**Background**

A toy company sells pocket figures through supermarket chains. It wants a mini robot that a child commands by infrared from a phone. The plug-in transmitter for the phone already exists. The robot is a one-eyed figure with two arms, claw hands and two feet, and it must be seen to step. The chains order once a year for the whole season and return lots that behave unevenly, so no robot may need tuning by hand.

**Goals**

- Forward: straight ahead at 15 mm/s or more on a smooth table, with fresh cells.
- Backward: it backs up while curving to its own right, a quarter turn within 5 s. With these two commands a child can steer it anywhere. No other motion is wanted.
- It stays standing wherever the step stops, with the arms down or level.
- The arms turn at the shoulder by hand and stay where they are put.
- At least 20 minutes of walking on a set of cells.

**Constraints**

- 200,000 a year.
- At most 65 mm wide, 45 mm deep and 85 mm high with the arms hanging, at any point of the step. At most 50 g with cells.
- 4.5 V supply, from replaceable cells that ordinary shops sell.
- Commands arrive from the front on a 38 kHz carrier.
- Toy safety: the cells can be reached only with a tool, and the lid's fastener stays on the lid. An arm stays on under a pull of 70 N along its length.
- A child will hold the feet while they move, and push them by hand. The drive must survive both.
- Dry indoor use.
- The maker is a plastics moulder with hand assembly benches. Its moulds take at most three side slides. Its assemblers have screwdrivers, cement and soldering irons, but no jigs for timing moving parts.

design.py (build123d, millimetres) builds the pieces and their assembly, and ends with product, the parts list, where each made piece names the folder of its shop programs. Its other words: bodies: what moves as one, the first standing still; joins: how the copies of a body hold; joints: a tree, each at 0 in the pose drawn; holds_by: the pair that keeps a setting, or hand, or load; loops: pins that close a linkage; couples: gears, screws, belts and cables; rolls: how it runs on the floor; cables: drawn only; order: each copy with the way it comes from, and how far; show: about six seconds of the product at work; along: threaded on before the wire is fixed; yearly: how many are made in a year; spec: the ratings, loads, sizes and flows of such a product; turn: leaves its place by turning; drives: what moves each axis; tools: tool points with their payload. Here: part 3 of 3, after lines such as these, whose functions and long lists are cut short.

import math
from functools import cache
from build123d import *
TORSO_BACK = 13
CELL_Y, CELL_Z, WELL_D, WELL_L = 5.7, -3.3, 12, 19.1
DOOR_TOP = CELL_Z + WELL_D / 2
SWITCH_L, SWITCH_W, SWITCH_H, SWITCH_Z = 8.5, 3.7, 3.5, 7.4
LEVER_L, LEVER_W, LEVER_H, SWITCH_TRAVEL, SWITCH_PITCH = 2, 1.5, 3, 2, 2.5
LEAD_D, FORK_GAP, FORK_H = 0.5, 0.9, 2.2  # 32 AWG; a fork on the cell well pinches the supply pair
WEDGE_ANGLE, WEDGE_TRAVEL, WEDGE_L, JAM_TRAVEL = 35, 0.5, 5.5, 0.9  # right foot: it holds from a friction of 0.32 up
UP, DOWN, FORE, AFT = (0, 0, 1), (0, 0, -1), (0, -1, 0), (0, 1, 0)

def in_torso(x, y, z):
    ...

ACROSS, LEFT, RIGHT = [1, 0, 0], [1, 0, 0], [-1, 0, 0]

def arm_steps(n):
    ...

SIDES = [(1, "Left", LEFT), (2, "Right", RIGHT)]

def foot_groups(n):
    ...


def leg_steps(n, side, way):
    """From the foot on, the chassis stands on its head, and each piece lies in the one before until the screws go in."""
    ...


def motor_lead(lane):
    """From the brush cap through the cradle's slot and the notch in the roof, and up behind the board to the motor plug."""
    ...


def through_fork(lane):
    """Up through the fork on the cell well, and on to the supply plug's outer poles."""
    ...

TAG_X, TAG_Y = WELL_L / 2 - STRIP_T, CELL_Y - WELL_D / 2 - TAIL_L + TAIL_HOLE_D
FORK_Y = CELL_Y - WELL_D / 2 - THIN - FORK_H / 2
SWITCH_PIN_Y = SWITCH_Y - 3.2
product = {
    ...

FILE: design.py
    # Motor rail: 4.5 V from three LR44 cells, 30 mA walking and 100 mA stalled, on 32 AWG leads and plugs for 1 A. The cells' own
    # resistance holds a short to about 0.3 A, so there is no fuse; Q1 shuts off cells that are put in the wrong way round.
    # Plus contact - slide switch - supply plug - J1 - Q1; minus contact - supply plug - J1. The switch is the hard stop: it cuts board and motor.
    # Logic rail: 4.2 V, 3 mA, behind diode D2; C7 carries it for 30 ms while a start pulls the cells down.
    # Motor: H-bridge U2 (DRV8837, 1.8 A) - J2 - motor plug - the motor's two leads. No brake, no encoder.
    # Infrared receiver U3 (38 kHz) and eye lamp D1 sit on the board, on the pins of controller U1.
    # Switch and contacts are soldered in the loose rear shell; both plugs go in from above before the cap.
    "cables": [
        {"d": LEAD_D, "finish": "red rubber", "through": [
            ["frame", in_torso(TAG_X, TAG_Y, CELL_Z), RIGHT],
            ["frame", in_torso(6, -4.4, 0), [-0.3, 0, 1]],
            ["frame", in_torso(1, -2.5, 6.5), [-0.5, 1, 0.5]],
            ["frame", in_torso(0, SWITCH_PIN_Y, SWITCH_Z), AFT]]},
        {"d": LEAD_D, "finish": "orange rubber", "through": [
            ["frame", in_torso(SWITCH_PITCH, SWITCH_PIN_Y, SWITCH_Z), FORE],
            ["frame", in_torso(3, 0.5, 5.5), [0.2, -1, -1]],
            ["frame", in_torso(4, FORK_Y, CELL_Z - 1.5), DOWN],
            ["frame", in_torso(2.1, FORK_Y, CELL_Z - 3.5), RIGHT],
            *through_fork(1)]},
        {"d": LEAD_D, "finish": "black rubber", "through": [
            ["frame", in_torso(-TAG_X, TAG_Y, CELL_Z), LEFT],
            ["frame", in_torso(-2.3, FORK_Y, CELL_Z - 3.5), LEFT],
            *through_fork(-1)]},
        motor_lead(1),
        motor_lead(-1),
    ],
    "order": [
        {"group": "crank", "steps": [
            {"put": ["Crankshaft-1"]},
            {"put": ["Crank gear-1"], "from": RIGHT, "travel": 15},
            {"put": ["Eccentric-2"], "from": RIGHT, "travel": 6}]},
        {"group": "motor", "steps": [
            {"put": ["Motor can-1", "Motor shaft-1"]},
            {"put": ["Motor pinion-1"], "from": LEFT, "travel": 5}]},
        *[group for n in (1, 2) for group in foot_groups(n)],
        {"group": "chassis", "steps": [
            {"put": ["Right hip-1"]},
            {"put": ["Gear shaft-1", "Gear shaft-2", "Gear shaft-3"], "from": LEFT, "travel": 10},
            {"put": ["@crank"], "from": LEFT, "travel": 26},
            {"put": ["@motor"], "from": LEFT, "travel": 22},
            {"put": ["Third gear-1"], "from": LEFT, "travel": 14},
            {"put": ["Second gear-1"], "from": LEFT, "travel": 12},
            {"put": ["First gear-1"], "from": LEFT, "travel": 10},
            {"put": ["Eccentric-1"], "from": LEFT, "travel": 8},
            {"put": ["Left hip-1"], "from": LEFT, "travel": 15},
            {"put": ["Screw-5", "Screw-6"], "from": RIGHT, "travel": 16},
            *[step for side in SIDES for step in leg_steps(*side)]]},
        {"group": "left arm", "steps": arm_steps(1)},
        {"group": "right arm", "steps": arm_steps(2)},
        {"group": "back", "steps": [
            {"put": ["Rear shell-1"]},
            {"put": ["Door insert-1"], "from": AFT, "travel": 10},
            {"put": ["Cell contact-1", "Cell contact-2"], "from": AFT, "travel": 20},
            {"put": ["Cell ribbon-1"], "from": AFT, "travel": 15},
            {"put": ["Switch body-1", "Switch lever-1"], "from": FORE, "travel": 18}]},
        {"group": "board", "steps": [
            {"put": ["Board-1"]},
            {"put": ["Supply socket-1", "Motor socket-1"], "from": FORE, "travel": 5}]},
        {"group": "door", "steps": [
            {"put": ["Cell door-1"]},
            {"put": ["Door screw-1"], "from": AFT, "travel": 8},
            {"put": ["Door clip-1"], "from": RIGHT, "travel": 4}]},
        {"put": ["Front shell-1"]},
        {"put": ["Eye lens-1"], "from": FORE, "travel": 6},
        {"put": ["Receiver window-1"], "from": AFT, "travel": 20},
        {"put": ["Eye ring-1", "Small ring-1"], "from": FORE, "travel": 6},
        {"put": ["@board"], "from": AFT, "travel": 16},
        {"put": ["Screw-7", "Screw-8"], "from": AFT, "travel": 16},
        {"put": ["@chassis"], "from": AFT, "travel": 20},
        {"put": ["@left arm"], "path": [[0, 12, 0]]},
        {"put": ["@right arm"], "path": [[0, 12, 0]]},
        {"put": ["Supply plug-1", "Motor plug-1"], "from": UP, "travel": 6},
        {"put": ["Cap-1"], "path": [[0, 2.5, 0], [0, 0, 12]]},
        {"put": ["@back"], "from": AFT, "travel": 20},
        {"put": ["Screw-1", "Screw-2", "Screw-3", "Screw-4"], "from": AFT, "travel": 18},
        *[{"put": [f"Cell-{n}"], "from": AFT, "travel": 15} for n in (1, 2, 3)],
        {"put": ["@door"], "turn": {"at": in_torso(0, TORSO_BACK, DOOR_TOP), "axis": ACROSS, "angle": 15}, "path": [[0, 0, -2], [0, 10, 0]]},
    ],
    "show": [
        {"move": {"switch": SWITCH_TRAVEL}, "seconds": 0.4},
        {"light": True, "seconds": 0.3},
        {"move": {"left shoulder": 90, "right shoulder": 60}, "seconds": 1},
        {"move": {"crank": 1800, "roll": 42}, "seconds": 2.2, "steady": True},
        {"move": {"crank": 1440, "roller 3.slide": WEDGE_TRAVEL, "roller 4.slide": WEDGE_TRAVEL}, "seconds": 0.5, "steady": True},
        {"move": {"crank": 720}, "seconds": 0.9, "steady": True},
        {"move": {"left shoulder": 0, "right shoulder": 0}, "seconds": 1},
    ],
    "spec": {"size": [58, 35, 74], "grams": 39, "volts": 4.5},
}
